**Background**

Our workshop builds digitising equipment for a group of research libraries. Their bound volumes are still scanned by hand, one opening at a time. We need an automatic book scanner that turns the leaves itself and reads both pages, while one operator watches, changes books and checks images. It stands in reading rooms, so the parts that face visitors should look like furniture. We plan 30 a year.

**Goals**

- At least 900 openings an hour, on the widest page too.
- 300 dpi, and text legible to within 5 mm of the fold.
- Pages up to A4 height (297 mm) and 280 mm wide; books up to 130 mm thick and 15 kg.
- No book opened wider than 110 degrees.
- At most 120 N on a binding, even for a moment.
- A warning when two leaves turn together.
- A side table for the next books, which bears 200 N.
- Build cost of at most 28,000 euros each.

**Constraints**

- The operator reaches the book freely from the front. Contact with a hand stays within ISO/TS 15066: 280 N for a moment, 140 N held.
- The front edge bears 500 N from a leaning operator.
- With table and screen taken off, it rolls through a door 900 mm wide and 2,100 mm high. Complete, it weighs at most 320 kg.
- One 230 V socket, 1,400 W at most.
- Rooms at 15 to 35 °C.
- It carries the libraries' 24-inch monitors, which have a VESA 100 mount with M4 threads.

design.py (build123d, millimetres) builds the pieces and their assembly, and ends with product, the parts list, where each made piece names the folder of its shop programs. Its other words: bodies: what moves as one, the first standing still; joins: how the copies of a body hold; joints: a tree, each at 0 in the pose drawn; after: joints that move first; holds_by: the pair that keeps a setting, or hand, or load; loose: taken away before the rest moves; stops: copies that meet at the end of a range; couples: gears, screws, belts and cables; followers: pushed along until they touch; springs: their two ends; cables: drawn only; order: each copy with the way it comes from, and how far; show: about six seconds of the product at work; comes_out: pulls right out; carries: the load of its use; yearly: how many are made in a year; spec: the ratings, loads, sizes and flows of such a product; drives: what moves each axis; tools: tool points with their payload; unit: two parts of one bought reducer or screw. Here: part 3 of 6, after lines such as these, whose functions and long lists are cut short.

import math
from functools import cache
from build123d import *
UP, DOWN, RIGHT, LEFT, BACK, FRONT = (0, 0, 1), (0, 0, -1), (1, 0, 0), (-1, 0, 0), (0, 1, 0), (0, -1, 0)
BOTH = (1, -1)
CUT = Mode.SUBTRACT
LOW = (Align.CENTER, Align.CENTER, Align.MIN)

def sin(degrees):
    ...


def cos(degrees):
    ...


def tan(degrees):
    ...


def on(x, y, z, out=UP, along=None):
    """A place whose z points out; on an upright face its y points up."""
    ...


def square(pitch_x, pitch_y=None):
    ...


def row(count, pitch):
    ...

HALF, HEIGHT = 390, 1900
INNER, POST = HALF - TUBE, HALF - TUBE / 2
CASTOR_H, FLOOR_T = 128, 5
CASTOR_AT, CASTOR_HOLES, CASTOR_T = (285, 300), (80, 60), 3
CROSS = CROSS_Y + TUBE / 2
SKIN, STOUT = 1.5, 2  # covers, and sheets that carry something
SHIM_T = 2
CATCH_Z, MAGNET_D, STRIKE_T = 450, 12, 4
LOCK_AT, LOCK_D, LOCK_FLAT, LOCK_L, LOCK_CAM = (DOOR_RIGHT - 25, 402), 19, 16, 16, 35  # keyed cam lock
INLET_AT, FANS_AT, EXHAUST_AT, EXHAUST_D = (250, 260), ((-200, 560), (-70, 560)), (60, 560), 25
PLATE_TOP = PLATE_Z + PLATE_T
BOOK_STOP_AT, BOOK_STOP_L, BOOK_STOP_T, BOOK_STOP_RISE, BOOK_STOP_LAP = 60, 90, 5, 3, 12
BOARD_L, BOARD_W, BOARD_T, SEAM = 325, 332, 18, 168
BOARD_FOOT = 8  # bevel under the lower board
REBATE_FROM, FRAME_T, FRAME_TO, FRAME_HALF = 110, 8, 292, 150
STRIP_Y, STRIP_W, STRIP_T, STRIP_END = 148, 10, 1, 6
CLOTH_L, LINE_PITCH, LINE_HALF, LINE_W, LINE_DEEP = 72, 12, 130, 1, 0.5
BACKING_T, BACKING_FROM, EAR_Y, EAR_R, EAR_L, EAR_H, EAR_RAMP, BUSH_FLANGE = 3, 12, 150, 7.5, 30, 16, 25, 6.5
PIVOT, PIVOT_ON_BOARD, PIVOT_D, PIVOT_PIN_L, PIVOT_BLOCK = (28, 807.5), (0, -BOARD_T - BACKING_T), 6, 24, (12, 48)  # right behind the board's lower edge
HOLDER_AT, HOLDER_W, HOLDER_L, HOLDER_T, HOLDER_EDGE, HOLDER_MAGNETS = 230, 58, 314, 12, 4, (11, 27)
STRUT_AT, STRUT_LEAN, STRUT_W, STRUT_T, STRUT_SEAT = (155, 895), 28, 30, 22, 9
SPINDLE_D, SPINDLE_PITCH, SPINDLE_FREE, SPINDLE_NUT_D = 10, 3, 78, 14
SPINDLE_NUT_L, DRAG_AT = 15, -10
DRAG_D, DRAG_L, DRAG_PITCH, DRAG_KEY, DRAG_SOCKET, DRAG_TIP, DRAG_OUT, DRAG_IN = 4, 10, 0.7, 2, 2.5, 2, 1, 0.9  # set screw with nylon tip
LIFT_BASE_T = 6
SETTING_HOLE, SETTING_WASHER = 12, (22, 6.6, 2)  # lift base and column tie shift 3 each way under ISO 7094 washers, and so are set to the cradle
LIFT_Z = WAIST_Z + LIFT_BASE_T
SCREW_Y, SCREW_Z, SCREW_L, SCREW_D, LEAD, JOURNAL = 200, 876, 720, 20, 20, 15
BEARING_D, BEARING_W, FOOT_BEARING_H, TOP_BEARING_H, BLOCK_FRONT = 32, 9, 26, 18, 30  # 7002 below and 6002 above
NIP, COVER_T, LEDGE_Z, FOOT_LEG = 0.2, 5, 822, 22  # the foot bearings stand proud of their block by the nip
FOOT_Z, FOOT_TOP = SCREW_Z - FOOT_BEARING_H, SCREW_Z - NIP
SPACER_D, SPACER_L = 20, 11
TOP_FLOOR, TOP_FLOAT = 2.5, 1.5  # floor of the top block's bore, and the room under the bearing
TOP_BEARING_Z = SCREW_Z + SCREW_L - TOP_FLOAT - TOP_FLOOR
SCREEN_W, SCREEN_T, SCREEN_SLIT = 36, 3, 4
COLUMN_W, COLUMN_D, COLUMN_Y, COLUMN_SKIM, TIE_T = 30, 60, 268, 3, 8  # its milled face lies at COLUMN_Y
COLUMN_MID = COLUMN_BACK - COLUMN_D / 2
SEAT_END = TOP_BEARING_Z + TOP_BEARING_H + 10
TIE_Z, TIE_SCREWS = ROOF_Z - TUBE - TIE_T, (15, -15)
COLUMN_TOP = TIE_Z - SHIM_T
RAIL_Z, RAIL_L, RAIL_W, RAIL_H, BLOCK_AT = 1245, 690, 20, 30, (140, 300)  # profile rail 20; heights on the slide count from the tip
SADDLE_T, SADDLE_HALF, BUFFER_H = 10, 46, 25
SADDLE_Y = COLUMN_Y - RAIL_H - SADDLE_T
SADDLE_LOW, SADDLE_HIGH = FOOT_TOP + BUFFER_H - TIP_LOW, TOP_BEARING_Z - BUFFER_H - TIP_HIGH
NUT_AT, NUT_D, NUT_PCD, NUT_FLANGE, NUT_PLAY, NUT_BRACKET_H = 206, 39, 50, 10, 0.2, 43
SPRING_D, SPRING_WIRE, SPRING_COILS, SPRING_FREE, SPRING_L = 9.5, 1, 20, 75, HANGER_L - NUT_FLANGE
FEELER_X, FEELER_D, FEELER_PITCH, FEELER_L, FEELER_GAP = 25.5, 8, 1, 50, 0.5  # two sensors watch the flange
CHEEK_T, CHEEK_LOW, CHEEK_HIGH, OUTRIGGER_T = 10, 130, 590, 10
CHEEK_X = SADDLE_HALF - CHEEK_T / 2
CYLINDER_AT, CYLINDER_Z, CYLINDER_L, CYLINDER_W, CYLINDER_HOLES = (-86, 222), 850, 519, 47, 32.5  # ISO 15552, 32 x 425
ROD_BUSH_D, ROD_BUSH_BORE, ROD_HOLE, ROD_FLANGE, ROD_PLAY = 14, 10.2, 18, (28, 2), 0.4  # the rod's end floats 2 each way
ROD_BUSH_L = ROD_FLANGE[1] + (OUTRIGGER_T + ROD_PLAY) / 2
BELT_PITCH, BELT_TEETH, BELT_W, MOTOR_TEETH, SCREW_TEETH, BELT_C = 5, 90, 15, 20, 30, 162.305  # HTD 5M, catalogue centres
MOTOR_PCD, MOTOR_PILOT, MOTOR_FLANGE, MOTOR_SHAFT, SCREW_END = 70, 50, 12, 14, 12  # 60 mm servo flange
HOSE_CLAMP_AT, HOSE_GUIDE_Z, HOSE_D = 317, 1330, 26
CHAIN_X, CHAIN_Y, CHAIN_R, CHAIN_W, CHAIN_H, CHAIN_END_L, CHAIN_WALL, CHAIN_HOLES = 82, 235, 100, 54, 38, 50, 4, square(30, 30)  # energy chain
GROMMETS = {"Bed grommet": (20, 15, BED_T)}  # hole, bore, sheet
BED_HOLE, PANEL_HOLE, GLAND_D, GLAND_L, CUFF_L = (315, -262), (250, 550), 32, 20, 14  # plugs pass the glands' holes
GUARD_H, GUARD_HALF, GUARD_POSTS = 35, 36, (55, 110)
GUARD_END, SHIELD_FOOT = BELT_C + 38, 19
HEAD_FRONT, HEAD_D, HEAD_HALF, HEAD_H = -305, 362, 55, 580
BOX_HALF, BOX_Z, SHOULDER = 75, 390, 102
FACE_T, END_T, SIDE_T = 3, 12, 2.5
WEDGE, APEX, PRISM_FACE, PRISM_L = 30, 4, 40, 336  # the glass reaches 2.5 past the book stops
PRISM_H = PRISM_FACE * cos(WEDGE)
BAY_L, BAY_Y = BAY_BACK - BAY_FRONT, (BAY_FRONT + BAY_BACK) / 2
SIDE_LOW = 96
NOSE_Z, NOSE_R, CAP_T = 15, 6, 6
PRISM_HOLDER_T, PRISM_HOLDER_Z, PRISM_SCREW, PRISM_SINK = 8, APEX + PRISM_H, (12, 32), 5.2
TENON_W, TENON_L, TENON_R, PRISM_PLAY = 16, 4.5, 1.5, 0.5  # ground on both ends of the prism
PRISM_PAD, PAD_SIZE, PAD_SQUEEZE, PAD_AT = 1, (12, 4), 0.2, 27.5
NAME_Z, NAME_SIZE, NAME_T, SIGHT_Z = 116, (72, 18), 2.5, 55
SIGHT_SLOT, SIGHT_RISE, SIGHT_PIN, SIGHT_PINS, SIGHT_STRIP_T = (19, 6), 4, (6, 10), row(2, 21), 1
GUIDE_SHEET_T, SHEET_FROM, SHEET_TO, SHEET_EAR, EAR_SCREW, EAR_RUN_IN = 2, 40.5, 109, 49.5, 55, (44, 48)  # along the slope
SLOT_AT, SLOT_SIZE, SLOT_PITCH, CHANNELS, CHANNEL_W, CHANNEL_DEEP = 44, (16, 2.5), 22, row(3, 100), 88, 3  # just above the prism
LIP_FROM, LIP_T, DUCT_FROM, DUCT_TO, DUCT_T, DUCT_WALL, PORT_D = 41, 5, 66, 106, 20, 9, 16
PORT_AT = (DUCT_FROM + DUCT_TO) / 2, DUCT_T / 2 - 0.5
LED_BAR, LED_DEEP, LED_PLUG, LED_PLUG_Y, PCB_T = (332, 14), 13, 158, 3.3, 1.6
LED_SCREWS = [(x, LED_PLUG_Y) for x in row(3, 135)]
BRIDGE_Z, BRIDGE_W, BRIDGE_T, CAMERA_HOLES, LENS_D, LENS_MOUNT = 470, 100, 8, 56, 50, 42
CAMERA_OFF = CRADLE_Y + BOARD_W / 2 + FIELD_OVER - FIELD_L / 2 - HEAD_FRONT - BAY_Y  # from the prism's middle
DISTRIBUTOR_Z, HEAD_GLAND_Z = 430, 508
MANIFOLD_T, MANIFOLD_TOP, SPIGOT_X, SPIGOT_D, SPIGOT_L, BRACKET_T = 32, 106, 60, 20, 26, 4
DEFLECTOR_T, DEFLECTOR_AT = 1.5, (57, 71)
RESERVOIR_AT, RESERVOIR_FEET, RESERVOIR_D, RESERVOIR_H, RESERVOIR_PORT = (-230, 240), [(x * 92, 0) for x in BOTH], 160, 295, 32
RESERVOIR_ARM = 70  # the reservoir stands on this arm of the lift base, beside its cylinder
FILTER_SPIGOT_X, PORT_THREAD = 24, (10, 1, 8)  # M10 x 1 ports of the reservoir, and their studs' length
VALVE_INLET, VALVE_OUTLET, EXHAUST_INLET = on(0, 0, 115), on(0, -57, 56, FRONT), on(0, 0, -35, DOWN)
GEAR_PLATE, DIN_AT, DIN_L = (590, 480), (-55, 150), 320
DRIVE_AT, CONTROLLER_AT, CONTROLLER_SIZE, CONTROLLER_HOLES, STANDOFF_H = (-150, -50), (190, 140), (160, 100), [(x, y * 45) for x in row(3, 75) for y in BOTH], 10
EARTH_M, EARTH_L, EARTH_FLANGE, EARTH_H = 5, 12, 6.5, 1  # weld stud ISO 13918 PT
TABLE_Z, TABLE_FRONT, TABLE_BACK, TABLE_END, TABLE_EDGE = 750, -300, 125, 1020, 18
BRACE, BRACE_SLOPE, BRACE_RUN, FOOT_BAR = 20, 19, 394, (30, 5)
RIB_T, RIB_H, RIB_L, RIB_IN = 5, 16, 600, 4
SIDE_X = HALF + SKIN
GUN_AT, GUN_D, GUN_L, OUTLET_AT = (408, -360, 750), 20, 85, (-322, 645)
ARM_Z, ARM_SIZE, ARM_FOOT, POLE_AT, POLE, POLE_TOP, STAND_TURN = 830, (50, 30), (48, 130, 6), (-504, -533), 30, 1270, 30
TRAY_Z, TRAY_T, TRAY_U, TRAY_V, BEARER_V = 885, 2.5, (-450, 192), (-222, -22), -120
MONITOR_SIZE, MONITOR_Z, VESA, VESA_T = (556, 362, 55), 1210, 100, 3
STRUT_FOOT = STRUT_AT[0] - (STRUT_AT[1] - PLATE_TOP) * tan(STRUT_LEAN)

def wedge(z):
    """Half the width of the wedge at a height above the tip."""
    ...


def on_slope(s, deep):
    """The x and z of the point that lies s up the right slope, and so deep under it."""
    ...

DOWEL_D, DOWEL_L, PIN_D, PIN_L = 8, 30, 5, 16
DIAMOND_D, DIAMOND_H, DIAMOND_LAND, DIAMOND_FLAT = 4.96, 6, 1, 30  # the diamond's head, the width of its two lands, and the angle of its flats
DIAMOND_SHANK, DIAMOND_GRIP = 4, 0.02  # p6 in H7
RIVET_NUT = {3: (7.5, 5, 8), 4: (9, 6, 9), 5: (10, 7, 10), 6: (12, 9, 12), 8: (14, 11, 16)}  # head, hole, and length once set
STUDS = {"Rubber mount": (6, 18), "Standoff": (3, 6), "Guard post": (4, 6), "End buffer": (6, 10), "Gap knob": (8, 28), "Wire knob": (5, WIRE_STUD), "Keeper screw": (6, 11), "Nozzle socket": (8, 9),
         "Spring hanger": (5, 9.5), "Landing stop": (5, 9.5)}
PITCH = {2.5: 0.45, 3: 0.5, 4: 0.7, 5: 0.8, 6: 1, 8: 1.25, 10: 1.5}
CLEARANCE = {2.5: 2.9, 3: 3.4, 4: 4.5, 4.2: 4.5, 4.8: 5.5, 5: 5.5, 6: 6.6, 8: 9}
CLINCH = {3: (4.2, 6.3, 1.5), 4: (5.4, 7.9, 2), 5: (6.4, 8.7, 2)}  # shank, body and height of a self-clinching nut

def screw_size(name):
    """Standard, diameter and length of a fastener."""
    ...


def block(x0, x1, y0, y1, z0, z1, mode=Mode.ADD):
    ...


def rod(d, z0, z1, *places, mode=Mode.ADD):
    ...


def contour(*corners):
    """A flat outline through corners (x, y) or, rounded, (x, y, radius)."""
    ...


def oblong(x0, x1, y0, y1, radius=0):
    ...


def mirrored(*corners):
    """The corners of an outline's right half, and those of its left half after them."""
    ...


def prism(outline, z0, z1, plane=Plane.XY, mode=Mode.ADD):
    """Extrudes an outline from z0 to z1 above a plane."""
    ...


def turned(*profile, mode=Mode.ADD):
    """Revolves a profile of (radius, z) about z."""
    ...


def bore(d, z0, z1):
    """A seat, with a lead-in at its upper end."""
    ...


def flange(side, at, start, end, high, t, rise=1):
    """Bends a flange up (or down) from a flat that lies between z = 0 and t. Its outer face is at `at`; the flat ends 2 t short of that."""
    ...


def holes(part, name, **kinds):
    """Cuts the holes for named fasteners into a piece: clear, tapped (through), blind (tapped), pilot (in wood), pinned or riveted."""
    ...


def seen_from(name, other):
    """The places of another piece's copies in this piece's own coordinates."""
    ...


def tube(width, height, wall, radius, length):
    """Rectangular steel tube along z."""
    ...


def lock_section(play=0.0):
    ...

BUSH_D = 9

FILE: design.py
def make_pivot_bush():
    # Pressed into the backing plate's ear
    bore, seat = PIVOT_D / 2 + 0.025, BUSH_D / 2 + 0.015
    with BuildPart() as part:
        turned((bore, -BUSH_FLANGE), (6.7, -BUSH_FLANGE), (7, 0.3 - BUSH_FLANGE), (7, 0), (seat, 0), (seat, BACKING_T - 0.4), (seat - 0.3, BACKING_T - 0.1), (bore, BACKING_T - 0.1))
    return part.part


def make_strut():
    """Leans outward, square to its spindle."""
    def corner(across, up):
        return across * cos(STRUT_LEAN) + up * sin(STRUT_LEAN), up * cos(STRUT_LEAN) - across * sin(STRUT_LEAN)

    w, base, foot = STRUT_W / 2, PLATE_TOP - STRUT_AT[1], STRUT_FOOT - STRUT_AT[0]
    with BuildPart() as part:
        prism(contour((foot - w / cos(STRUT_LEAN), base), (foot + w / cos(STRUT_LEAN), base), corner(w, 10), corner(w - 8, 18), corner(8 - STRUT_SEAT, 18), corner(-STRUT_SEAT, 10), corner(-STRUT_SEAT, -10)), 0, STRUT_T)
        rod(SPINDLE_NUT_D, 0, -STRUT_W, seen_from("Strut", "Spindle nut")[0], mode=CUT)
        rod(DRAG_D, 0, STRUT_W, seen_from("Strut", "Drag screw")[0], mode=CUT)  # tapped for the screw that brakes the spindle
        holes(part, "Strut", blind=["Strut screw"])
    return part.part


def strip_outline(length):
    with BuildSketch() as sketch:
        SlotOverall(length - 2 * STRIP_END, STRIP_W)
    return sketch.sketch


def board_face(start, end, first_line):
    """Inlays for two steel strips, and the engraved lines by which the cover holder is set square."""
    with BuildSketch() as inlays:
        with Locations(*[((start + end) / 2, y * STRIP_Y) for y in BOTH]):
            SlotOverall(end - start - 2 * STRIP_END + 0.2, STRIP_W + 0.2)
    extrude(inlays.sketch, amount=-STRIP_T, mode=CUT)
    with BuildSketch() as lines:
        with Locations(*[(s, 0) for s in range(first_line, end - 10, LINE_PITCH)]):
            SlotOverall(2 * LINE_HALF, LINE_W, rotation=90)
    extrude(lines.sketch, amount=-LINE_DEEP, mode=CUT)


def make_lower_board():
    with BuildPart() as part:
        prism(contour((0, -STRIP_T), (0, BOARD_FOOT - BOARD_T), (BOARD_FOOT, -BOARD_T), (REBATE_FROM, -BOARD_T), (REBATE_FROM, FRAME_T - BOARD_T), (SEAM, FRAME_T - BOARD_T), (SEAM, 0), (CLOTH_L, 0), (CLOTH_L, -STRIP_T)),
              -BOARD_W / 2, BOARD_W / 2, Plane.XZ)
        board_face(CLOTH_L, SEAM, 89)
        holes(part, "Lower board", pilot=["Backing screw"])
    return part.part


def make_book_stop():
    t, back = BOOK_STOP_T, -BOARD_T
    with BuildPart() as part:
        prism(contour((0, BOOK_STOP_RISE), (0, back), (-BOOK_STOP_LAP, back), (-BOOK_STOP_LAP, back - t), (t, back - t), (t, BOOK_STOP_RISE)), -BOOK_STOP_L / 2, BOOK_STOP_L / 2, Plane.YZ)
    return part.part


def make_upper_board():
    with BuildPart() as part:
        block(0, BOARD_L - SEAM, -BOARD_W / 2, BOARD_W / 2, -BOARD_T, 0)
        prism(oblong(-20, FRAME_TO - SEAM + 0.3, -FRAME_HALF - 0.3, FRAME_HALF + 0.3, 8), -BOARD_T, FRAME_T - BOARD_T, mode=CUT)
        board_face(0, BOARD_L - SEAM, 17)
        holes(part, "Upper board", pilot=["Upper board screw"])
    return part.part


def make_backing_plate():
    """The spindle bears on it; its ears reach down to the pivots at the board's lower edge."""
    t, s, up, end = BACKING_T, PIVOT_ON_BOARD[0], -PIVOT_ON_BOARD[1] - BOARD_T, BACKING_FROM + EAR_L
    ramp = s - EAR_R * sin(EAR_RAMP), up + EAR_R * cos(EAR_RAMP)
    with BuildSketch() as ear:
        add(contour((s, up), (s + EAR_R, up), (s + EAR_R, 2 * t), (end, 2 * t), (end, EAR_H, 5), (ramp[0] + (EAR_H - ramp[1]) / tan(EAR_RAMP), EAR_H, 5), ramp))
        with Locations((s, up)):
            Circle(EAR_R)
    with BuildPart() as part:
        prism(oblong(BACKING_FROM, SEAM - 2, 2 * t - EAR_Y, EAR_Y - 2 * t), 0, t)
        for y in BOTH:
            flange((0, y, 0), y * EAR_Y, BACKING_FROM, end, 3 * t, t)
            prism(ear.sketch, *sorted((y * EAR_Y, y * (EAR_Y - t))), Plane.XZ)
        rod(BUSH_D, -EAR_Y, EAR_Y, on(s, 0, up, BACK), mode=CUT)
        holes(part, "Backing plate", clear=["Backing screw", "Frame screw"])
    return part.part


def make_backing_frame():
    """Let into the backs of both boards."""
    with BuildPart() as part:
        with BuildSketch():
            add(oblong(0.5, FRAME_TO - REBATE_FROM, -FRAME_HALF, FRAME_HALF, 8))
            with Locations((123, 0)), GridLocations(1, 136, 1, 2):
                RectangleRounded(72, 112, 6, mode=CUT)
        extrude(amount=FRAME_T)
        holes(part, "Backing frame", clear=["Upper board screw"], tapped=["Frame screw"])
    return part.part


def make_spine_cloth():
    with BuildPart() as part:
        prism(oblong(0, CLOTH_L - 0.3, -BOARD_W / 2, BOARD_W / 2, 1), 0, STRIP_T)
    return part.part


def make_short_strip():
    with BuildPart() as part:
        prism(strip_outline(SEAM - CLOTH_L), 0, STRIP_T)
    return part.part


def make_long_strip():
    with BuildPart() as part:
        prism(strip_outline(BOARD_L - SEAM), 0, STRIP_T)
    return part.part


HOLDER_MAGNET, SLITS, SLIT_W, SLIT_L, SLIT_END = (8, 3), row(3, 78), 8, 40, 3


def make_cover_holder():
    """A wedge that lies against the cover's edge; four magnets hold it on the steel strips."""
    with BuildPart() as part:
        prism(contour((0, 0), (HOLDER_W, 0), (HOLDER_W, HOLDER_EDGE), (6, HOLDER_T), (0, HOLDER_T)), -HOLDER_L / 2, HOLDER_L / 2, Plane.XZ)
        with BuildSketch() as slits:
            with Locations(*[(0, y) for y in SLITS]):
                add(contour(*[(s, side * w / 2) for s, w, side in ((0, SLIT_W, -1), (SLIT_L, SLIT_END, -1), (SLIT_L, SLIT_END, 1), (0, SLIT_W, 1))]))
                with Locations((SLIT_L, 0)):
                    Circle(SLIT_END / 2)  # the slit's round end
        extrude(slits.sketch, amount=HOLDER_T, mode=CUT)
        rod(HOLDER_MAGNET[0] + 0.1, 0, HOLDER_MAGNET[1], *[(s, y * STRIP_Y) for s in HOLDER_MAGNETS for y in BOTH], mode=CUT)
    return part.part


# ---------------------------------------------------------------- lift

def make_lift_base():
    # The motor's slots take up the belt, and the arm on the left carries the air reservoir
    left, right, front, back = -125, 205, CROSS - 6 - SCREW_Y, POST + 15 - SCREW_Y
    end, near, far = RESERVOIR_AT[0] + RESERVOIR_FEET[1][0] - 10, *[RESERVOIR_AT[1] - SCREW_Y + y for y in row(2, RESERVOIR_ARM)]
    with BuildPart() as part:
        with BuildSketch():
            add(contour((left, front, 8), (right, front, 8), (right, back, 8), (left, back, 8), (left, far, 20), (end, far, 8), (end, near, 8), (left, near, 20)))
            with Locations((BELT_C, 0)):
                SlotCenterToCenter(4, MOTOR_PILOT + 0.3, mode=CUT)
                with Locations(*square(MOTOR_PCD * cos(45))):
                    SlotCenterToCenter(4, CLEARANCE[5], mode=CUT)
            with Locations((110, 90)):
                RectangleRounded(110, 70, 12, mode=CUT)
            with Locations((-86, 95)):  # sensor leads
                Circle(15, mode=CUT)
        extrude(amount=LIFT_BASE_T)
        rod(SETTING_HOLE, 0, -LIFT_BASE_T, *seen_from("Lift base", "Base washer"), mode=CUT)
        rod(DIAMOND_SHANK, 0, LIFT_BASE_T, *seen_from("Lift base", "Diamond pin"), mode=CUT)
        holes(part, "Lift base", clear=["Column foot screw", "Cylinder screw"], tapped=["Guard post", "Shield screw", "Reservoir screw"], pinned=["Column pin"])
    return part.part


def make_column():
    """Rail and both bearing blocks lie on one milled seat: the rail against its shoulder, the foot block on its ledge."""
    seat, rail = COLUMN_Y - COLUMN_MID, RAIL_Z - LIFT_Z
    with BuildPart() as part:
        Box(COLUMN_W, COLUMN_D, COLUMN_TOP - LIFT_Z, align=LOW)
        block(-COLUMN_W / 2, COLUMN_W / 2, -COLUMN_D / 2, seat, LEDGE_Z - LIFT_Z, SEAT_END - LIFT_Z, CUT)
        block(-COLUMN_W / 2, -RAIL_W / 2, -COLUMN_D / 2, seat, rail - RAIL_L / 2, rail + RAIL_L / 2)
        holes(part, "Column", blind=["Lift rail screw", "Column foot screw", "Column top screw", "Hose guide screw"], clear=["Foot bearing screw", "Top bearing screw"], pinned=["Column pin", "Diamond pin", "Block pin"])
    return part.part


def make_column_shim():
    slot = CLEARANCE[8] / 2
    with BuildPart() as part:
        prism(oblong(-COLUMN_W / 2, COLUMN_W / 2, -COLUMN_D / 2, COLUMN_D / 2, 2), 0, SHIM_T)
        for y in TIE_SCREWS:
            prism(oblong(-COLUMN_W, slot, y - slot, y + slot, slot - 0.5), 0, SHIM_T, mode=CUT)
    return part.part

def make_column_tie():
    reach = (POST - CROSS) / 2 + 15
    with BuildPart() as part:
        prism(oblong(-30, 30, -reach, reach, 6), 0, TIE_T)
        rod(SETTING_HOLE, 0, -TIE_T, *seen_from("Column tie", "Tie washer"), mode=CUT)
        holes(part, "Column tie", clear=["Column top screw"])
    return part.part


def make_saddle():
    with BuildPart() as part:
        prism(contour(*mirrored((20, SADDLE_LOW), (SADDLE_HALF + 3, CHEEK_LOW - 20, 5), (SADDLE_HALF + 3, SADDLE_HIGH, 4))), 0, SADDLE_T)
        rod(PIN_D, 0, PIN_L + SADDLE_T, *seen_from("Saddle", "Cheek pin"), mode=CUT)
        holes(part, "Saddle", clear=["Lift runner screw", "Nut bracket screw", "Cheek rear screw"])
    return part.part


def make_nut_bracket():
    with BuildPart() as part:
        prism(contour(*mirrored((34, -27, 10), (34, SADDLE_Y - SCREW_Y))), 0, NUT_BRACKET_H)
        bore(NUT_D + NUT_PLAY, 0, NUT_BRACKET_H)
        rod(FEELER_D, 0, NUT_BRACKET_H, *[(x * FEELER_X, 0) for x in BOTH], mode=CUT)  # M8 x 1 for the two sensors
        holes(part, "Nut bracket", blind=["Spring hanger", "Landing stop", "Nut bracket screw"])
    return part.part


def make_landing_spring():
    # 0.8 N/mm; each presses with 21 N as fitted, and 37 at the landing stop
    with BuildPart() as part:
        rod(SPRING_D, 0, SPRING_L)
        rod(SPRING_D - 2 * SPRING_WIRE, 0, SPRING_L, mode=CUT)
    return part.part


def make_foot_bearing_block():
    """Holds the ball screw's preloaded pair of bearings; its leg stands on the column's ledge."""
    back, high = COLUMN_Y - SCREW_Y, FOOT_TOP - FOOT_Z
    with BuildPart() as part:
        prism(contour(*mirrored((30, -BLOCK_FRONT, 3), (30, 30, 10), (COLUMN_W / 2, back))), LEDGE_Z - FOOT_Z, high)
        block(-30, 30, -BLOCK_FRONT, back - FOOT_LEG, LEDGE_Z - FOOT_Z, 0, CUT)
        bore(BEARING_D, FOOT_BEARING_H - 2 * BEARING_W, high)  # 32 H7
        rod(27, 0, high, mode=CUT)
        holes(part, "Foot bearing block", blind=["Foot bearing screw", "Bearing cover screw", "End buffer", "Screen screw"], pinned=["Block pin"])
    return part.part


def make_bearing_cover():
    """Bears on the outer rings only, and so preloads the pair."""
    with BuildPart() as part:
        prism(oblong(-30, 30, -23, 23, 3), 0, COVER_T)
        rod(27, 0, COVER_T, mode=CUT)
        holes(part, "Bearing cover", clear=["Bearing cover screw"])
    return part.part


def make_top_bearing_block():
    # The floating bearing slides 1.5 down or 4 up in its bore, as the lengths and the warmth of screw and column ask
    with BuildPart() as part:
        prism(contour(*mirrored((24, -BLOCK_FRONT, 6), (24, 30, 10), (COLUMN_W / 2, COLUMN_Y - SCREW_Y))), 0, TOP_BEARING_H)
        bore(BEARING_D, TOP_FLOOR, TOP_BEARING_H)  # 32 H7
        rod(27, 0, TOP_BEARING_H, mode=CUT)
        holes(part, "Top bearing block", blind=["Top bearing screw", "End buffer", "Screen screw"], pinned=["Block pin"])
    return part.part


def make_screw_screen():
    """Stands between the ball screw and the chamber, and keeps hands off it and its grease off the book."""
    high = TOP_BEARING_Z + TOP_BEARING_H - FOOT_Z
    with BuildPart() as part:
        with BuildSketch():
            add(contour(*mirrored((28, 0, 3), (28, 14, 3), (SCREEN_W / 2, 24, 3), (SCREEN_W / 2, high, 3))))
            with Locations((0, high / 2)):
                SlotOverall(high - 80, SCREEN_SLIT, rotation=90, mode=CUT)
        extrude(amount=SCREEN_T)
        holes(part, "Screw screen", clear=["Screen screw"])
    return part.part


def make_bearing_spacer():
    inner, r = JOURNAL / 2 + 0.05, SPACER_D / 2
    with BuildPart() as part:
        turned((inner, 0), (r - 0.3, 0), (r, 0.3), (r, SPACER_L - 0.3), (r - 0.3, SPACER_L), (inner, SPACER_L))
    return part.part


def make_belt_guard():
    # Keeps fingers out of the belt; it slides in round the ball screw
    left, right, front, back, t = -GUARD_HALF, GUARD_END, -GUARD_HALF, GUARD_HALF - 2, STOUT
    with BuildPart() as part:
        prism(oblong(left + 2 * t, right - 2 * t, front + 2 * t, back), 0, t)
        prism(oblong(-8, 8, -8, 50, 7), 0, t, mode=CUT)
        flange(FRONT, front, left + 3 * t, right - 3 * t, GUARD_H, t, -1)
        flange(LEFT, left, front + 3 * t, back, GUARD_H, t, -1)
        flange(RIGHT, right, front + 3 * t, back, GUARD_H, t, -1)
        holes(part, "Belt guard", clear=["Guard screw"])
    return part.part


def make_belt_shield():
    # Closes the belt guard's back
    t = STOUT
    with BuildPart() as part:
        prism(oblong(-GUARD_HALF, GUARD_END, GUARD_HALF + 2 * t, GUARD_HALF + SHIELD_FOOT), 0, t)
        flange(FRONT, GUARD_HALF, -GUARD_HALF, GUARD_END, GUARD_H + t, t)
        holes(part, "Belt shield", clear=["Shield screw"])
    return part.part


def make_cylinder_foot():
    high = CYLINDER_Z - LIFT_Z
    with BuildPart() as part:
        Box(50, 50, high, align=LOW)
        bore(30.1, high - 5, high)  # ISO 15552 centring collar
        holes(part, "Cylinder foot", clear=["Cylinder screw"])
    return part.part


def make_outrigger():
    # The balance cylinder lifts the slide by it
    x = -CHEEK_X - CYLINDER_AT[0] + 9
    with BuildPart() as part:
        prism(contour((-20, -20, 10), (x - 18, -54, 6), (x, -54, 3), (x, 20, 3), (-20, 20, 10)), 0, OUTRIGGER_T)
        rod(ROD_HOLE, 0, OUTRIGGER_T, mode=CUT)
        holes(part, "Outrigger", clear=["Outrigger screw"])
    return part.part


def make_rod_bush():
    # The rod's nut clamps two of them, neck to neck, on the rod's shoulder; the outrigger is free to shift between their flanges
    (flange_d, flange_t), r, inner = ROD_FLANGE, ROD_BUSH_D / 2, ROD_BUSH_BORE / 2
    with BuildPart() as part:
        turned((inner, 0), (flange_d / 2, 0), (flange_d / 2, flange_t), (r, flange_t), (r, ROD_BUSH_L - 0.5), (r - 0.5, ROD_BUSH_L), (inner, ROD_BUSH_L))
    return part.part


def make_cheek():
    # Two of them reach through the rear wall, from the saddle to the head
    deep, high = SADDLE_Y - HEAD_FRONT - HEAD_D, CHEEK_HIGH - CHEEK_LOW
    with BuildPart() as part:
        with BuildSketch():
            Rectangle(deep, high, align=Align.MIN)
            add(oblong(28, deep - 28, 25, 165, 16), mode=CUT)
            add(oblong(28, deep - 28, 210, high - 26, 16), mode=CUT)
        extrude(amount=CHEEK_T)
        holes(part, "Cheek", blind=["Cheek front screw", "Cheek rear screw", "Outrigger screw"], tapped=["Hose clamp screw"], pinned=["Cheek pin"])
    return part.part


def make_hose_clamp():
    # Carries the energy chain's moving end
    t, half = STOUT, CHAIN_END_L / 2
    with BuildPart() as part:
        prism(contour((-2 * t, -half), (-2 * t, half), (SADDLE_HALF - CHAIN_X - 28, half, 4), (SADDLE_HALF - CHAIN_X - 28, -half, 4)), 0, t)
        flange(RIGHT, 0, -half, half, 60, t)
        holes(part, "Hose clamp", clear=["Hose clamp screw", "Chain screw"])
    return part.part


def make_hose_guide():
    # Carries the energy chain's fixed end
    t, half, reach = STOUT, CHAIN_END_L / 2, CHAIN_X - COLUMN_W / 2 + 30
    with BuildPart() as part:
        prism(contour((2 * t, -half), (reach, -half, 4), (reach, half, 4), (2 * t, half)), 0, t)
        flange(LEFT, 0, -half, half, 32, t)
        holes(part, "Hose guide", clear=["Hose guide screw", "Chain screw"])
    return part.part


# ---------------------------------------------------------------- head

def nose(play=0.0):
    """The face plate's point, from its shoulders to the round about the tip screw."""
    with BuildSketch() as sketch:
        rise = SHOULDER - NOSE_Z
        lean = math.degrees(math.atan2(HEAD_HALF, rise) - math.asin(NOSE_R / math.hypot(HEAD_HALF, rise)))
        r = NOSE_R + play
        add(contour((0, NOSE_Z - r / sin(lean), r), (HEAD_HALF + play / cos(lean), SHOULDER), (-HEAD_HALF - play / cos(lean), SHOULDER)))
    return sketch.sketch


def make_face_plate():
    with BuildPart() as part:
        with BuildSketch() as sketch:
            add(nose())
            add(contour(*mirrored((HEAD_HALF, SHOULDER), (HEAD_HALF, BOX_Z, 2), (BOX_HALF, BOX_Z, 4), (BOX_HALF, HEAD_H, 2))))
            fillet([v for v in sketch.vertices() if abs(v.Y - SHOULDER) < 0.01], 15)
            with Locations((0, SIGHT_Z + SIGHT_RISE)):
                SlotOverall(*SIGHT_SLOT, rotation=90, mode=CUT)
            with Locations(*[(x, SIGHT_Z) for x in SIGHT_PINS]):
                Circle(SIGHT_PIN[0] / 2 + 0.05, mode=CUT)
        extrude(amount=FACE_T)
        holes(part, "Face plate", clear=["Face screw", "Tip screw", "Name screw"])
    return part.part


def make_sight_strip():
    """Lies bright in the face plate's slot; the gutter is lined up with it."""
    with BuildPart() as part:
        with BuildSketch():
            SlotOverall(*[size - 0.2 for size in SIGHT_SLOT], rotation=90)
        extrude(amount=SIGHT_STRIP_T)
        holes(part, "Sight strip", clear=["Sight screw"])
    return part.part


def make_tip_cap():
    """Polished; it shields the front corner of the glass, and reaches the gutter of the tallest books only."""
    with BuildPart() as part:
        prism(contour(*mirrored((4, 0, 1.5), (10.5, 12, 2), (10.5, 19))), 0, CAP_T)
        prism(nose(0.1), CAP_T - FACE_T, CAP_T, mode=CUT)
        holes(part, "Tip cap", tapped=["Tip screw"])
    return part.part


def make_name_plate():
    with BuildPart() as part:
        with BuildSketch():
            RectangleRounded(*NAME_SIZE, 4)
        extrude(amount=NAME_T)
        holes(part, "Name plate", clear=["Name screw"])
    return part.part


def end_frame_corners():
    """The slopes are set back for the guide sheets' ears."""
    side, box, step = HEAD_HALF - SIDE_T, BOX_HALF - SIDE_T, BOX_Z + SIDE_T
    shoulder = on_slope((side + GUIDE_SHEET_T * cos(WEDGE)) / sin(WEDGE), GUIDE_SHEET_T)
    return mirrored(on_slope(PRISM_FACE, 0), on_slope(EAR_RUN_IN[0], 0), (*on_slope(EAR_RUN_IN[1], GUIDE_SHEET_T), 4.5), shoulder, (side, step, 4.5), (box, step, 3), (box, HEAD_H - SIDE_T))


END_FRAME_HOLES = dict(blind=["Side screw", "Lid screw", "Prism screw", "Guide ear screw"], clear=["Duct screw", "Bridge screw"])


def make_front_frame():
    with BuildPart() as part:
        with BuildSketch():
            add(contour(*end_frame_corners()))
            for half, low, high in ((34, 135, 250), (34, 290, 450), (52, 495, 555)):
                add(oblong(-half, half, low, high, 10), mode=CUT)
        extrude(amount=END_T)
        holes(part, "Front frame", tapped=["Face screw", "Name screw", "Sight screw"], pinned=["Sight pin"], **END_FRAME_HOLES)
    return part.part


def port_places():
    """Where the ducts' air passes through the rear frame."""
    return mirrored(on_slope(PORT_AT[0], GUIDE_SHEET_T + PORT_AT[1]))


def make_rear_frame():
    with BuildPart() as part:
        prism(contour(*end_frame_corners()), 0, END_T)
        rod(PORT_D, 0, END_T, *port_places(), mode=CUT)
        rod(GLAND_D + 0.4, 0, END_T, (0, HEAD_GLAND_Z), mode=CUT)
        holes(part, "Rear frame", tapped=["Manifold screw", "Distributor screw"], blind=END_FRAME_HOLES["blind"], clear=[*END_FRAME_HOLES["clear"], "Cheek front screw"])
    return part.part


def make_head_side():
    t, half = SIDE_T, (HEAD_D - FACE_T) / 2
    with BuildPart() as part:
        prism(contour((HEAD_HALF, SIDE_LOW + 4), (HEAD_HALF, BOX_Z, t), (BOX_HALF, BOX_Z, 2 * t), (BOX_HALF, HEAD_H), (BOX_HALF - t, HEAD_H), (BOX_HALF - t, BOX_Z + t, t), (HEAD_HALF - t, BOX_Z + t, 2 * t), (HEAD_HALF - t, SIDE_LOW + 4)),
              -half, half, Plane.XZ)
        holes(part, "Head side", clear=["Side screw"])
    return part.part


def make_head_lid():
    with BuildPart() as part:
        with BuildSketch():
            RectangleRounded(2 * (BOX_HALF - SIDE_T) - 0.6, HEAD_D - FACE_T - 0.4, 1)
        extrude(amount=SIDE_T)
        holes(part, "Head lid", clear=["Lid screw"])
    return part.part


def tenon(room=0.0, over=0.0):
    """The section of the prism's tenons, or of the seat that leaves room round them; heights count from the prism's apex."""
    point = PRISM_H - TENON_W / 2 / tan(WEDGE) - room / sin(WEDGE)
    top = PRISM_H + over
    return contour((0, point, TENON_R + room), *mirrored(((top - point) * tan(WEDGE), top)))


def make_prism_holder():
    """Each holds one of the prism's tenons in a padded V, up against the end frame; 0.5 of end play takes the 0.15 by which the head outgrows the quartz in 20 K."""
    with BuildPart() as part:
        prism(contour(*mirrored((wedge(APEX + 3), APEX + 3), (wedge(PRISM_HOLDER_Z), PRISM_HOLDER_Z))), 0, PRISM_HOLDER_T)
        prism(Pos(0, APEX) * tenon(PRISM_PAD - PAD_SQUEEZE), 0, TENON_L, mode=CUT)
        holes(part, "Prism holder", clear=["Prism screw"])
        rod(4, PRISM_HOLDER_T - 1.5, PRISM_HOLDER_T, (0, NOSE_Z), mode=CUT)  # clears the tip screw's end
        rod(PRISM_SINK, 0, 20, *seen_from("Prism holder", "Prism screw")[:2], mode=CUT)
    return part.part


def make_prism_pad():
    # Glued into the holder's V, and squeezed by a fifth
    with BuildPart() as part:
        Box(*PAD_SIZE, PRISM_PAD, align=LOW)
    return part.part


def channel(y):
    return oblong(LIP_FROM + 1.5, PORT_AT[0], y - CHANNEL_W / 2, y + CHANNEL_W / 2, 4.5)


def make_suction_duct():
    # A trough that the guide sheet closes; channels in its lip lead the air from the slots, and its lower wall cools the LED bar
    with BuildPart() as part:
        block(DUCT_FROM, DUCT_TO, -BAY_L / 2, BAY_L / 2, -DUCT_T, 0)
        block(LIP_FROM, DUCT_FROM, -BAY_L / 2, BAY_L / 2, -LIP_T, 0)
        prism(oblong(DUCT_FROM + DUCT_WALL, DUCT_TO - DUCT_WALL, 6 - BAY_L / 2, BAY_L / 2 - 6, 4.5), 2 - DUCT_T, 0, mode=CUT)
        for y in CHANNELS:
            prism(channel(y), -CHANNEL_DEEP, 0, mode=CUT)
        rod(PORT_D, 0, 11, *[on(PORT_AT[0], y * BAY_L / 2, -PORT_AT[1], (0, -y, 0)) for y in BOTH], mode=CUT)
        holes(part, "Suction duct", blind=["Duct screw", "LED screw", "Guide screw"])
    return part.part


def make_guide_sheet():
    """The leaf slides over it, drawn on by the air that goes in at the slots; its ears are screwed to the end frames."""
    bay, ear = BAY_L / 2 - 0.2, BAY_L / 2 + END_T - 0.2
    with BuildPart() as part:
        with BuildSketch():
            add(oblong(SHEET_FROM, SHEET_TO, -bay, bay, 1))
            add(oblong(SHEET_EAR, SHEET_TO, -ear, ear, 1))
            with Locations(*[(SLOT_AT, y) for y in CHANNELS]), GridLocations(1, SLOT_PITCH, 1, CHANNEL_W // SLOT_PITCH):
                SlotOverall(*SLOT_SIZE, rotation=90, mode=CUT)
        extrude(amount=GUIDE_SHEET_T)
        holes(part, "Guide sheet", clear=["Guide screw", "Guide ear screw"])
    return part.part


def make_led_bar():
    # Forty-two white LEDs over the prism's whole length, in seven strings of constant current on 24 V.
    # Their light meets the scan lines 20 to 28 degrees off the camera's line of sight, as far as the prism's total reflection allows, so gloss throws it past the lens
    with BuildPart() as part:
        Box(*LED_BAR, PCB_T, align=LOW)
        rod(2.7, 0, PCB_T, *LED_SCREWS, mode=CUT)
    return part.part


def make_camera_bridge():
    with BuildPart() as part:
        with BuildSketch():
            Rectangle(BRIDGE_W, BAY_L)
            with Locations((0, CAMERA_OFF)):
                Circle(LENS_D / 2 + 3, mode=CUT)
            with GridLocations(1, 190, 1, 2):
                RectangleRounded(64, 80, 10, mode=CUT)
        extrude(amount=BRIDGE_T)
        holes(part, "Camera bridge", clear=["Camera screw"], blind=["Bridge screw"])
    return part.part


def make_manifold():
    """Gathers both ducts' air for the suction hose; the nozzle bracket is its lid."""
    with BuildPart() as part:
        prism(contour((28, 50, 3), (39.5, 70, 6.5), (77, 70, 3), (77, MANIFOLD_TOP, 3), (-52, MANIFOLD_TOP, 3), (-52, 92, 3), (-28, 50, 3)), 0, MANIFOLD_T)
        prism(contour((30, 61, 6), (37.5, 74, 3), (72, 74, 6), (72, 94, 6), (-48.5, 94, 6), (-31, 61, 6)), 0, MANIFOLD_T - 6, mode=CUT)
        rod(PORT_D, 0, MANIFOLD_T, *port_places(), mode=CUT)
        rod(SPIGOT_D, 0, -19, seen_from("Manifold", "Hose spigot")[0], mode=CUT)
        holes(part, "Manifold", clear=["Manifold screw"])
    return part.part


def make_leaf_deflector():
    with BuildPart() as part:
        prism(contour((-16, 0, 1), (17, 0, 1), (-1, 26, 1)), 0, DEFLECTOR_T)
    return part.part


def make_hose_spigot():
    # Bonded into the manifold
    seat = SPIGOT_D / 2 - 0.03
    with BuildPart() as part:
        turned((8.5, -11), (seat - 0.5, -11), (seat, -10.5), (seat, 0), (11, 0), (11, SPIGOT_L - 1), (10, SPIGOT_L), (8.5, SPIGOT_L))
    return part.part


def make_nozzle_bracket():
    with BuildPart() as part:
        prism(contour((-9, -27, 4), (9, -27, 4), (9, 44, 4), (22, 24, 8), (40, 24, 4), (50, 9, 8), (71, 9, 10), (71, 48, 4), (92, 48, 4), (92, 68, 4), (77, 72, 4), (77, MANIFOLD_TOP, 3),
                      (-52, MANIFOLD_TOP, 3), (-52, 92, 3), (-28, 50, 3), (-9, 44, 6)), 0, BRACKET_T)
        holes(part, "Nozzle bracket", clear=["Manifold screw", "Fitting screw"], tapped=["Nozzle socket"])
    return part.part


CONTROLLER_HOLE = 3.2


def make_controller_board():
    # Reads keypad and sensors, and commands lamps, laser, both valves, servo drive and blower
    with BuildPart() as part:
        Box(*CONTROLLER_SIZE, PCB_T, align=LOW)
        rod(CONTROLLER_HOLE, 0, PCB_T, *CONTROLLER_HOLES, mode=CUT)
    return part.part


def make_gear_plate():
    # Carries the electrics and the jet valve
    with BuildPart() as part:
        with BuildSketch():
            RectangleRounded(*GEAR_PLATE, 5)
        extrude(amount=STOUT)
        rod(CLINCH[4][0], 0, -STOUT, *seen_from("Gear plate", "Gear plate nut"), mode=CUT)
        rod(CLINCH[3][0], 0, -STOUT, *seen_from("Gear plate", "Standoff nut"), mode=CUT)
        holes(part, "Gear plate", clear=["Gear plate screw"])
    return part.part


# ---------------------------------------------------------------- side table, gun holder and monitor stand

LIGHT_WALL, LIGHT_R = 2, 3
BEARER_L, BRACE_L = TABLE_BACK - TABLE_FRONT - 2 * (RIB_IN + RIB_T), BRACE_RUN / cos(BRACE_SLOPE)
INNER_ARM_L = -HALF - STOUT - ARM_FOOT[2] - POLE_AT[0] - ARM_SIZE[0] / 2
OUTER_ARM_L = -POST + ARM_SIZE[0] / 2 - POLE_AT[1] + 30
POLE_L, STUB_L, TRAY_BEARER_L = POLE_TOP - ARM_Z - ARM_SIZE[1] / 2, -BEARER_V - POLE, TRAY_U[1] - TRAY_U[0] - 80


def make_table_top():
    t, end = STOUT, TABLE_END - SIDE_X
    with BuildPart() as part:
        prism(oblong(2 * t, end - 2 * t, TABLE_FRONT + 2 * t, TABLE_BACK - 2 * t), 0, t)
        flange(LEFT, 0, TABLE_FRONT + 3 * t, TABLE_BACK - 3 * t, 24, t)
        flange(RIGHT, end, TABLE_FRONT + 3 * t, TABLE_BACK - 3 * t, TABLE_EDGE, t, -1)
        flange(FRONT, TABLE_FRONT, 3 * t, end - 3 * t, TABLE_EDGE, t, -1)
        flange(BACK, TABLE_BACK, 3 * t, end - 3 * t, TABLE_EDGE, t, -1)
        holes(part, "Table top", clear=["Table screw"])
    return part.part


def make_table_rib():
    # Welded on edge behind the table's rim; it carries the overhang
    with BuildPart() as part:
        Box(RIB_T, RIB_H, RIB_L, align=LOW)
    return part.part


def light_tube(name, width, height, length, *nuts):
    with BuildPart() as part:
        tube(width, height, LIGHT_WALL, LIGHT_R, length)
        holes(part, name, riveted=nuts)
    return part.part


def make_table_bearer():
    return light_tube("Table bearer", BRACE, BRACE, BEARER_L)


def make_table_brace():
    """Mitred at both ends, so that they stand upright."""
    lap = BRACE * tan(BRACE_SLOPE)
    with BuildPart() as part:
        with Locations((0, 0, -lap)):
            add(light_tube("Table brace", BRACE, BRACE, BRACE_L + 2 * lap))
        prism(contour((-BRACE, -lap), (BRACE, lap), (BRACE, BRACE_L + lap), (-BRACE, BRACE_L - lap)), -BRACE, BRACE, Plane.XZ, Mode.INTERSECT)
        rod(3.5, 0, -BRACE, on(0, 0, 30, RIGHT), mode=CUT)
    return part.part


def make_table_foot_bar():
    with BuildPart() as part:
        with BuildSketch():
            RectangleRounded(TABLE_BACK - TABLE_FRONT, FOOT_BAR[0] + 4, 3)
        extrude(amount=FOOT_BAR[1])
        holes(part, "Table foot bar", clear=["Table foot screw"])
    return part.part


def make_gun_holder():
    # A fork in which the air gun hangs
    x, gap = GUN_AT[0] - SIDE_X, GUN_D / 2 + 0.5
    with BuildPart() as part:
        prism(contour((2 * STOUT, -18), (x + 14, -18, 3), (x + 14, 18, 3), (2 * STOUT, 18)), 0, STOUT)
        prism(oblong(x - gap, x + 40, -gap, gap, gap - 0.5), 0, STOUT, mode=CUT)
        flange(LEFT, 0, -18, 18, 30, STOUT, -1)
        holes(part, "Gun holder", clear=["Gun holder screw"])
    return part.part


def make_arm_foot():
    with BuildPart() as part:
        with BuildSketch():
            RectangleRounded(ARM_FOOT[0] + 2, ARM_FOOT[1], 5)
        extrude(amount=ARM_FOOT[2])
        holes(part, "Arm foot", clear=["Arm screw"])
    return part.part


def vented(width, height, length):
    with BuildPart() as part:
        tube(width, height, LIGHT_WALL, LIGHT_R, length)
        rod(3.5, 0, -height, on(0, 0, length / 2, BACK), mode=CUT)
    return part.part


def make_inner_arm():
    return vented(ARM_SIZE[1], ARM_SIZE[1], INNER_ARM_L)


def make_outer_arm():
    return light_tube("Outer arm", *ARM_SIZE, OUTER_ARM_L)


def make_monitor_pole():
    return light_tube("Monitor pole", POLE, POLE, POLE_L)


def make_tray_stub():
    return vented(POLE, POLE, STUB_L)


def make_tray_bearer():
    return light_tube("Tray bearer", POLE, POLE, TRAY_BEARER_L, "Rivet nut M3")


def make_keyboard_tray():
    (u0, u1), (v0, v1) = TRAY_U, TRAY_V
    with BuildPart() as part:
        with BuildSketch():
            add(oblong(u0, u1, v0, v1 - 2 * TRAY_T, 14))
            with Locations((u1 - 10, v1 - 60)):
                SlotOverall(56, 6, rotation=90, mode=CUT)
        extrude(amount=TRAY_T)
        flange(BACK, v1, u0 + 16, u1 - 16, 18, TRAY_T)
        holes(part, "Keyboard tray", clear=["Tray screw"])
    return part.part


def make_monitor_plate():
    # VESA 100, M4
    with BuildPart() as part:
        with BuildSketch():
            RectangleRounded(VESA + 20, VESA + 20, 8)
        extrude(amount=VESA_T)
        holes(part, "Monitor plate", clear=["Monitor screw"])
    return part.part


# ---------------------------------------------------------------- standard parts

KEY_FLATS = {2.5: 2, 3: 2.5, 4: 3, 5: 4, 6: 5, 8: 6}
CAP_HEAD = {2.5: 4.5, 3: 5.5, 4: 7, 5: 8.5, 6: 10, 8: 13}


def hexagon(flats, z0, z1, mode=Mode.ADD):
    with BuildSketch() as sketch:
        RegularPolygon(flats / 2, 6, major_radius=False)
    prism(sketch.sketch, min(z0, z1), max(z0, z1), mode=mode)


def cross_recess(d, top):
    block(-0.45 * d, 0.45 * d, -0.1 * d, 0.1 * d, top - 0.35 * d, top, CUT)
    block(-0.1 * d, 0.1 * d, -0.45 * d, 0.45 * d, top - 0.35 * d, top, CUT)


@cache
def standard_screw(kind, d, length):
    r = d / 2
    tip = [(0, -length), (0.1 * d, -length), (r, d - length)] if kind in ("WOOD", "TAPPING") else [(0, -length), (0.38 * d, -length), (r, 0.12 * d - length)]
    with BuildPart() as part:
        if kind == "ISO4762":
            turned(*tip, (r, 0), (CAP_HEAD[d] / 2, 0), (CAP_HEAD[d] / 2, 0.9 * d), (CAP_HEAD[d] / 2 - 0.1 * d, d), (0, d))
            hexagon(KEY_FLATS[d], 0.45 * d, d, CUT)
        elif kind == "ISO7380":
            turned(*tip, (r, 0), (0.95 * d, 0), (0.95 * d, 0.08 * d), (0.75 * d, 0.35 * d), (0.38 * d, 0.55 * d), (0, 0.55 * d))
            hexagon(0.62 * d, 0.2 * d, 0.55 * d, CUT)
        elif kind == "ISO10642":
            turned(*tip, (r, -0.62 * d), (1.12 * d, 0), (0, 0))
            hexagon(0.62 * d, -0.44 * d, 0, CUT)
        elif kind == "ISO4026":
            turned(*tip, (r, 0), (0, 0))
            hexagon(0.5 * d, -0.5 * d, 0, CUT)
        elif kind == "WOOD":
            turned(*tip, (r, -r), (d, 0), (0, 0))
            cross_recess(d, 0)
        else:
            turned(*tip, (r, 0), (0.94 * d, 0), (0.94 * d, 0.42 * d), (0.58 * d, 0.8 * d), (0, 0.8 * d))
            cross_recess(d, 0.8 * d)
    return part.part


def screw(name):
    return standard_screw(*screw_size(name))


def nut(d, flats, high):
    with BuildPart() as part:
        hexagon(flats, 0, high)
        rod(d, 0, high, mode=CUT)
    return part.part


def clinch_nut(d):
    shank, body, high = CLINCH[d]
    with BuildPart() as part:
        turned((d / 2, -0.9), (shank / 2, -0.9), (shank / 2, 0), (body / 2, 0), (body / 2, high), (d / 2, high))
    return part.part


def rivet_nut(d):
    head, hole, length = RIVET_NUT[d]
    neck, thread = d / 2 + 0.3, d + 2 - length
    with BuildPart() as part:
        turned((neck, 0), (head / 2, 0), (hole / 2, (hole - head) / 2), (hole / 2, -length), (d / 2, -length), (d / 2, thread), (neck, thread))
    return part.part


def insert_nut(d, flats, steel, high):
    """ISO 10511, with its nylon ring."""
    with BuildPart() as part:
        hexagon(flats, 0, steel)
        rod(0.92 * flats, steel, high)
        rod(d, 0, high, mode=CUT)
    return part.part


def make_earth_stud():
    with BuildPart() as stud:
        Cylinder(EARTH_FLANGE / 2, EARTH_H, align=LOW)
        chamfer(stud.edges().group_by(Axis.Z)[-1], 0.25 * EARTH_H)
        Cylinder(EARTH_M / 2 - 0.33 * PITCH[EARTH_M], 2, align=LOW)  # plain neck, where the rolled thread runs out
        with Locations((0, 0, 2)):
            Cylinder(EARTH_M / 2, EARTH_L - 2, align=LOW)
        chamfer(stud.edges().group_by(Axis.Z)[-1], 0.6 * PITCH[EARTH_M])
    return stud.part


def make_cable_gland():
    with BuildPart() as part:
        hexagon(36, 0, 5)
        turned((0, -GLAND_L), (GLAND_D / 2, -GLAND_L), (GLAND_D / 2, 8), (20, 8), (20, 30, 7), (0, 30))
        rod(13.2, -GLAND_L, 30, mode=CUT)
    return part.part


def make_exhaust_spigot():
    with BuildPart() as part:
        r, end = HOSE_D / 2 - 2, EXHAUST_INLET.position.Z
        turned((r - 2, end), (r, end), (r, -12), (EXHAUST_D / 2, -12), (EXHAUST_D / 2, 0), (17, 0), (17, 3, 1), (r - 2, 3))
    return part.part


def make_chain_end():
    with BuildPart() as part:
        block(-CHAIN_W / 2, CHAIN_W / 2, -CHAIN_END_L / 2, CHAIN_END_L / 2, 0, CHAIN_H)
        block(CHAIN_WALL - CHAIN_W / 2, CHAIN_W / 2 - CHAIN_WALL, -CHAIN_END_L, CHAIN_END_L, CHAIN_WALL, CHAIN_H, CUT)
        rod(4, 0, CHAIN_WALL, *CHAIN_HOLES, mode=CUT)
    return part.part


def make_cam_lock_barrel():
    with BuildPart() as part:
        turned((0, 0), (11.5, 0), (11.5, 1), (9.5, 2.5), (0, 2.5))
        prism(lock_section(), -LOCK_L, 0)
        rod(13.1, -LOCK_L, 2.5, mode=CUT)
    return part.part


def make_cam_lock_plug():
    with BuildPart() as part:
        rod(13, -LOCK_L - 0.2, 2.5)
        block(-3.5, 3.5, -3.5, 3.5, -LOCK_L - 2.2, -LOCK_L)
        block(-0.8, 0.8, -4, 4, -10, 2.5, CUT)  # keyway
    return part.part


def make_cam_lock_cam():
    """Cranked forward to the back of the strike."""
    root, tip = -LOCK_L - 0.2, -STOUT - STRIKE_T - 0.2
    with BuildPart() as part:
        prism(contour((-8, root), (14, root), (14, tip), (LOCK_CAM, tip), (LOCK_CAM, tip - 2), (16, tip - 2), (16, root - 2), (-8, root - 2)), -8, 8, Plane.XZ)
        block(-3.5, 3.5, -3.5, 3.5, root - 2, root, CUT)
    return part.part


def make_hose_cuff():
    with BuildPart() as part:
        turned((HOSE_D / 2 - 2.15, 0), (HOSE_D / 2 + 1, 0), (HOSE_D / 2 + 1, CUFF_L), (HOSE_D / 2 - 2.15, CUFF_L))
    return part.part


def make_air_reservoir():
    r, top, ports = RESERVOIR_D / 2, RESERVOIR_H - 8, [(0, y * RESERVOIR_PORT) for y in BOTH]
    with BuildPart() as part:
        turned((0, 0), (25, 0), (25, 15), (r, 15, 36), (r, top, 36), (0, top))
        rod(18, top, RESERVOIR_H, *ports)
        rod(PORT_THREAD[0], RESERVOIR_H - 11, RESERVOIR_H, *ports, mode=CUT)
        rod(12, top, RESERVOIR_H + 14)  # push-in fitting
        block(-r - 22, r + 22, -15, 15, 0, 3)
        rod(CLEARANCE[6], 0, 3, *RESERVOIR_FEET, mode=CUT)
    return part.part


def port_fitting(flats, d, high):
    """A valve or switch that screws into the reservoir."""
    with BuildPart() as part:
        hexagon(flats, 0, 10)
        rod(d, 10, high)
        rod(PORT_THREAD[0], -PORT_THREAD[2], 0)
    return part.part


def grommet(name):
    hole, inner, t = GROMMETS[name]
    r, rim, lip = hole / 2, hole / 2 + 1.5, min(t - 0.3, 2)
    with BuildPart() as part:
        turned((inner / 2, -lip), (rim, -lip), (rim, 0), (r, 0), (r, t), (rim, t), (rim, t + lip), (inner / 2, t + lip))
    return part.part


def ring(outer, inner, high, z=0):
    with BuildPart() as part:
        rod(outer, z, z + high)
        rod(inner, z, z + high, mode=CUT)
    return part.part


def pin(d, length, edge=0.5):
    with BuildPart() as part:
        rod(d, 0, length)
        chamfer(part.edges().filter_by(GeomType.CIRCLE), edge)
    return part.part


def diamond_pin(edge=0.5):
    """Pressed into the lift base down to its head, whose lands stand square to the line between the two pins; the column shuts it in."""
    land, r, shank, top = DIAMOND_LAND / 2, DIAMOND_D / 2, (DIAMOND_SHANK + DIAMOND_GRIP) / 2, LIFT_BASE_T + DIAMOND_H
    rise = math.sqrt(r ** 2 - land ** 2)
    waist = land + rise * tan(DIAMOND_FLAT)
    with BuildPart() as part:
        turned((0, 0), (shank - edge, 0), (shank, edge), (shank, LIFT_BASE_T), (r, LIFT_BASE_T), (r, top - edge), (r - edge, top), (0, top))
        for x in BOTH:
            prism(contour((x * waist, 0), (x * land, rise), (x * PIN_D, rise), (x * PIN_D, -rise), (x * land, -rise)), LIFT_BASE_T, top, mode=CUT)
    return part.part


def shoulder_screw(name, d, length, head, head_h):
    thread, deep = STUDS[name]
    with BuildPart() as part:
        turned((0, -deep), (thread / 2, -deep), (thread / 2, 0), (d / 2 - 0.01, 0), (d / 2 - 0.01, length), (head / 2, length), (head / 2, length + head_h), (0, length + head_h))
        hexagon(d / 2, length + head_h - 3, length + head_h, CUT)
    return part.part

def star(d, hub, neck, high, lobes, crown):
    """The grip of a star knob, DIN 6336."""
    r = d / 2
    with BuildSketch(Plane.XZ) as profile:
        with BuildLine():
            Polyline((0, high), (0, 0), (hub / 2, 0), (hub / 2, neck), (r, neck + 0.3 * (high - neck)), (r, high - crown))
            SagittaArc((r, high - crown), (0, high), -crown / 4)
        make_face()
    revolve(profile.sketch, Axis.Z)
    with BuildSketch() as scallops:
        with PolarLocations(1.1 * r, lobes):
            Circle(0.27 * r)
    extrude(scallops.sketch, amount=high, mode=CUT)


def make_gap_knob():
    with BuildPart() as part:
        star(50, 18, 27, 47, 7, 6)
        rod(STUDS["Gap knob"][0], 0, -STUDS["Gap knob"][1])
    return part.part


def make_spindle_knob():
    with BuildPart() as part:
        star(40, 16, 13, 26, 6, 3)
        rod(8, 0, 13, mode=CUT)
        rod(3, 0, 9, on(0, 0, 6, FRONT), mode=CUT)
    return part.part


def make_wire_knob():
    with BuildPart() as part:
        star(20, 10, 5, 14, 7, 3)
        rod(STUDS["Wire knob"][0], 0, -STUDS["Wire knob"][1])
    return part.part


def make_spindle():
    """Tr 10 x 3, threaded right up to its ball end."""
    r, p = SPINDLE_D / 2, SPINDLE_PITCH
    with BuildPart() as groove:
        with BuildSketch(Plane.XZ):
            Polygon((r - 1.75, -0.5), (r + 0.2, -1), (r + 0.2, 1), (r - 1.75, 0.5), align=None)
        sweep(path=Edge.make_helix(p, p, r), is_frenet=True)
    with BuildPart() as part:
        turned((0, -SPINDLE_FREE - 12), (3.99, -SPINDLE_FREE - 12), (3.99, -SPINDLE_FREE), (r, -SPINDLE_FREE), (r, r, r - 0.01), (0, r))
        with Locations(*[Pos(0, 0, 3 - SPINDLE_FREE + turn * p) * Rot(0, 0, 90) for turn in range(int(SPINDLE_FREE / p) + 1)]):
            add(groove.part, mode=CUT)
    return part.part


def make_spindle_nut():
    with BuildPart() as part:
        seat = SPINDLE_NUT_D / 2 + 0.025
        turned((SPINDLE_D / 2, -SPINDLE_NUT_L), (seat - 0.4, -SPINDLE_NUT_L), (seat, 1 - SPINDLE_NUT_L), (seat, 0), (8.5, 0), (8.5, 2), (SPINDLE_D / 2, 2))
    return part.part


def make_drag_screw():
    """Set to about 80 N, it adds 0.16 N m of friction to the 0.07 of the thread; the heaviest book turns the spindle back with 0.04."""
    with BuildPart() as screw:
        with Locations((0, 0, DRAG_OUT)):
            Cylinder(DRAG_D / 2, DRAG_L - DRAG_OUT, align=LOW)
        chamfer(screw.edges().filter_by(GeomType.CIRCLE), 0.6 * DRAG_PITCH)
        with Locations((0, 0, DRAG_OUT)):
            Cylinder(DRAG_TIP / 2, DRAG_IN, align=LOW, mode=CUT)
        with BuildSketch(Plane.XY.offset(DRAG_L)):
            RegularPolygon(DRAG_KEY / 2, 6, major_radius=False)
        extrude(amount=-DRAG_SOCKET, mode=CUT)
    return screw.part


def make_drag_tip():
    with BuildPart() as tip:
        Cylinder(DRAG_TIP / 2, DRAG_OUT + DRAG_IN, align=LOW)
        chamfer(tip.edges().sort_by(Axis.Z)[0], 0.08 * DRAG_TIP)
    return tip.part


def make_castor():
    with BuildPart() as part:
        prism(oblong(-50, 50, -42.5, 42.5, 8), -CASTOR_T, 0)
        rod(9, -CASTOR_T, 0, *square(*CASTOR_HOLES), mode=CUT)
        rod(64, -15, -CASTOR_T)
        for y in (-23, 20.5):
            prism(contour((22, -14), (-32, -14), (-52, -90, 10), (-26, -90, 10)), y, y + 2.5, Plane.XZ)
        rod(10, -23, 23, on(-38, 0, 50 - CASTOR_H, BACK))
        block(-92, -30, -14, 14, -20, -14)  # brake pedal
    return part.part
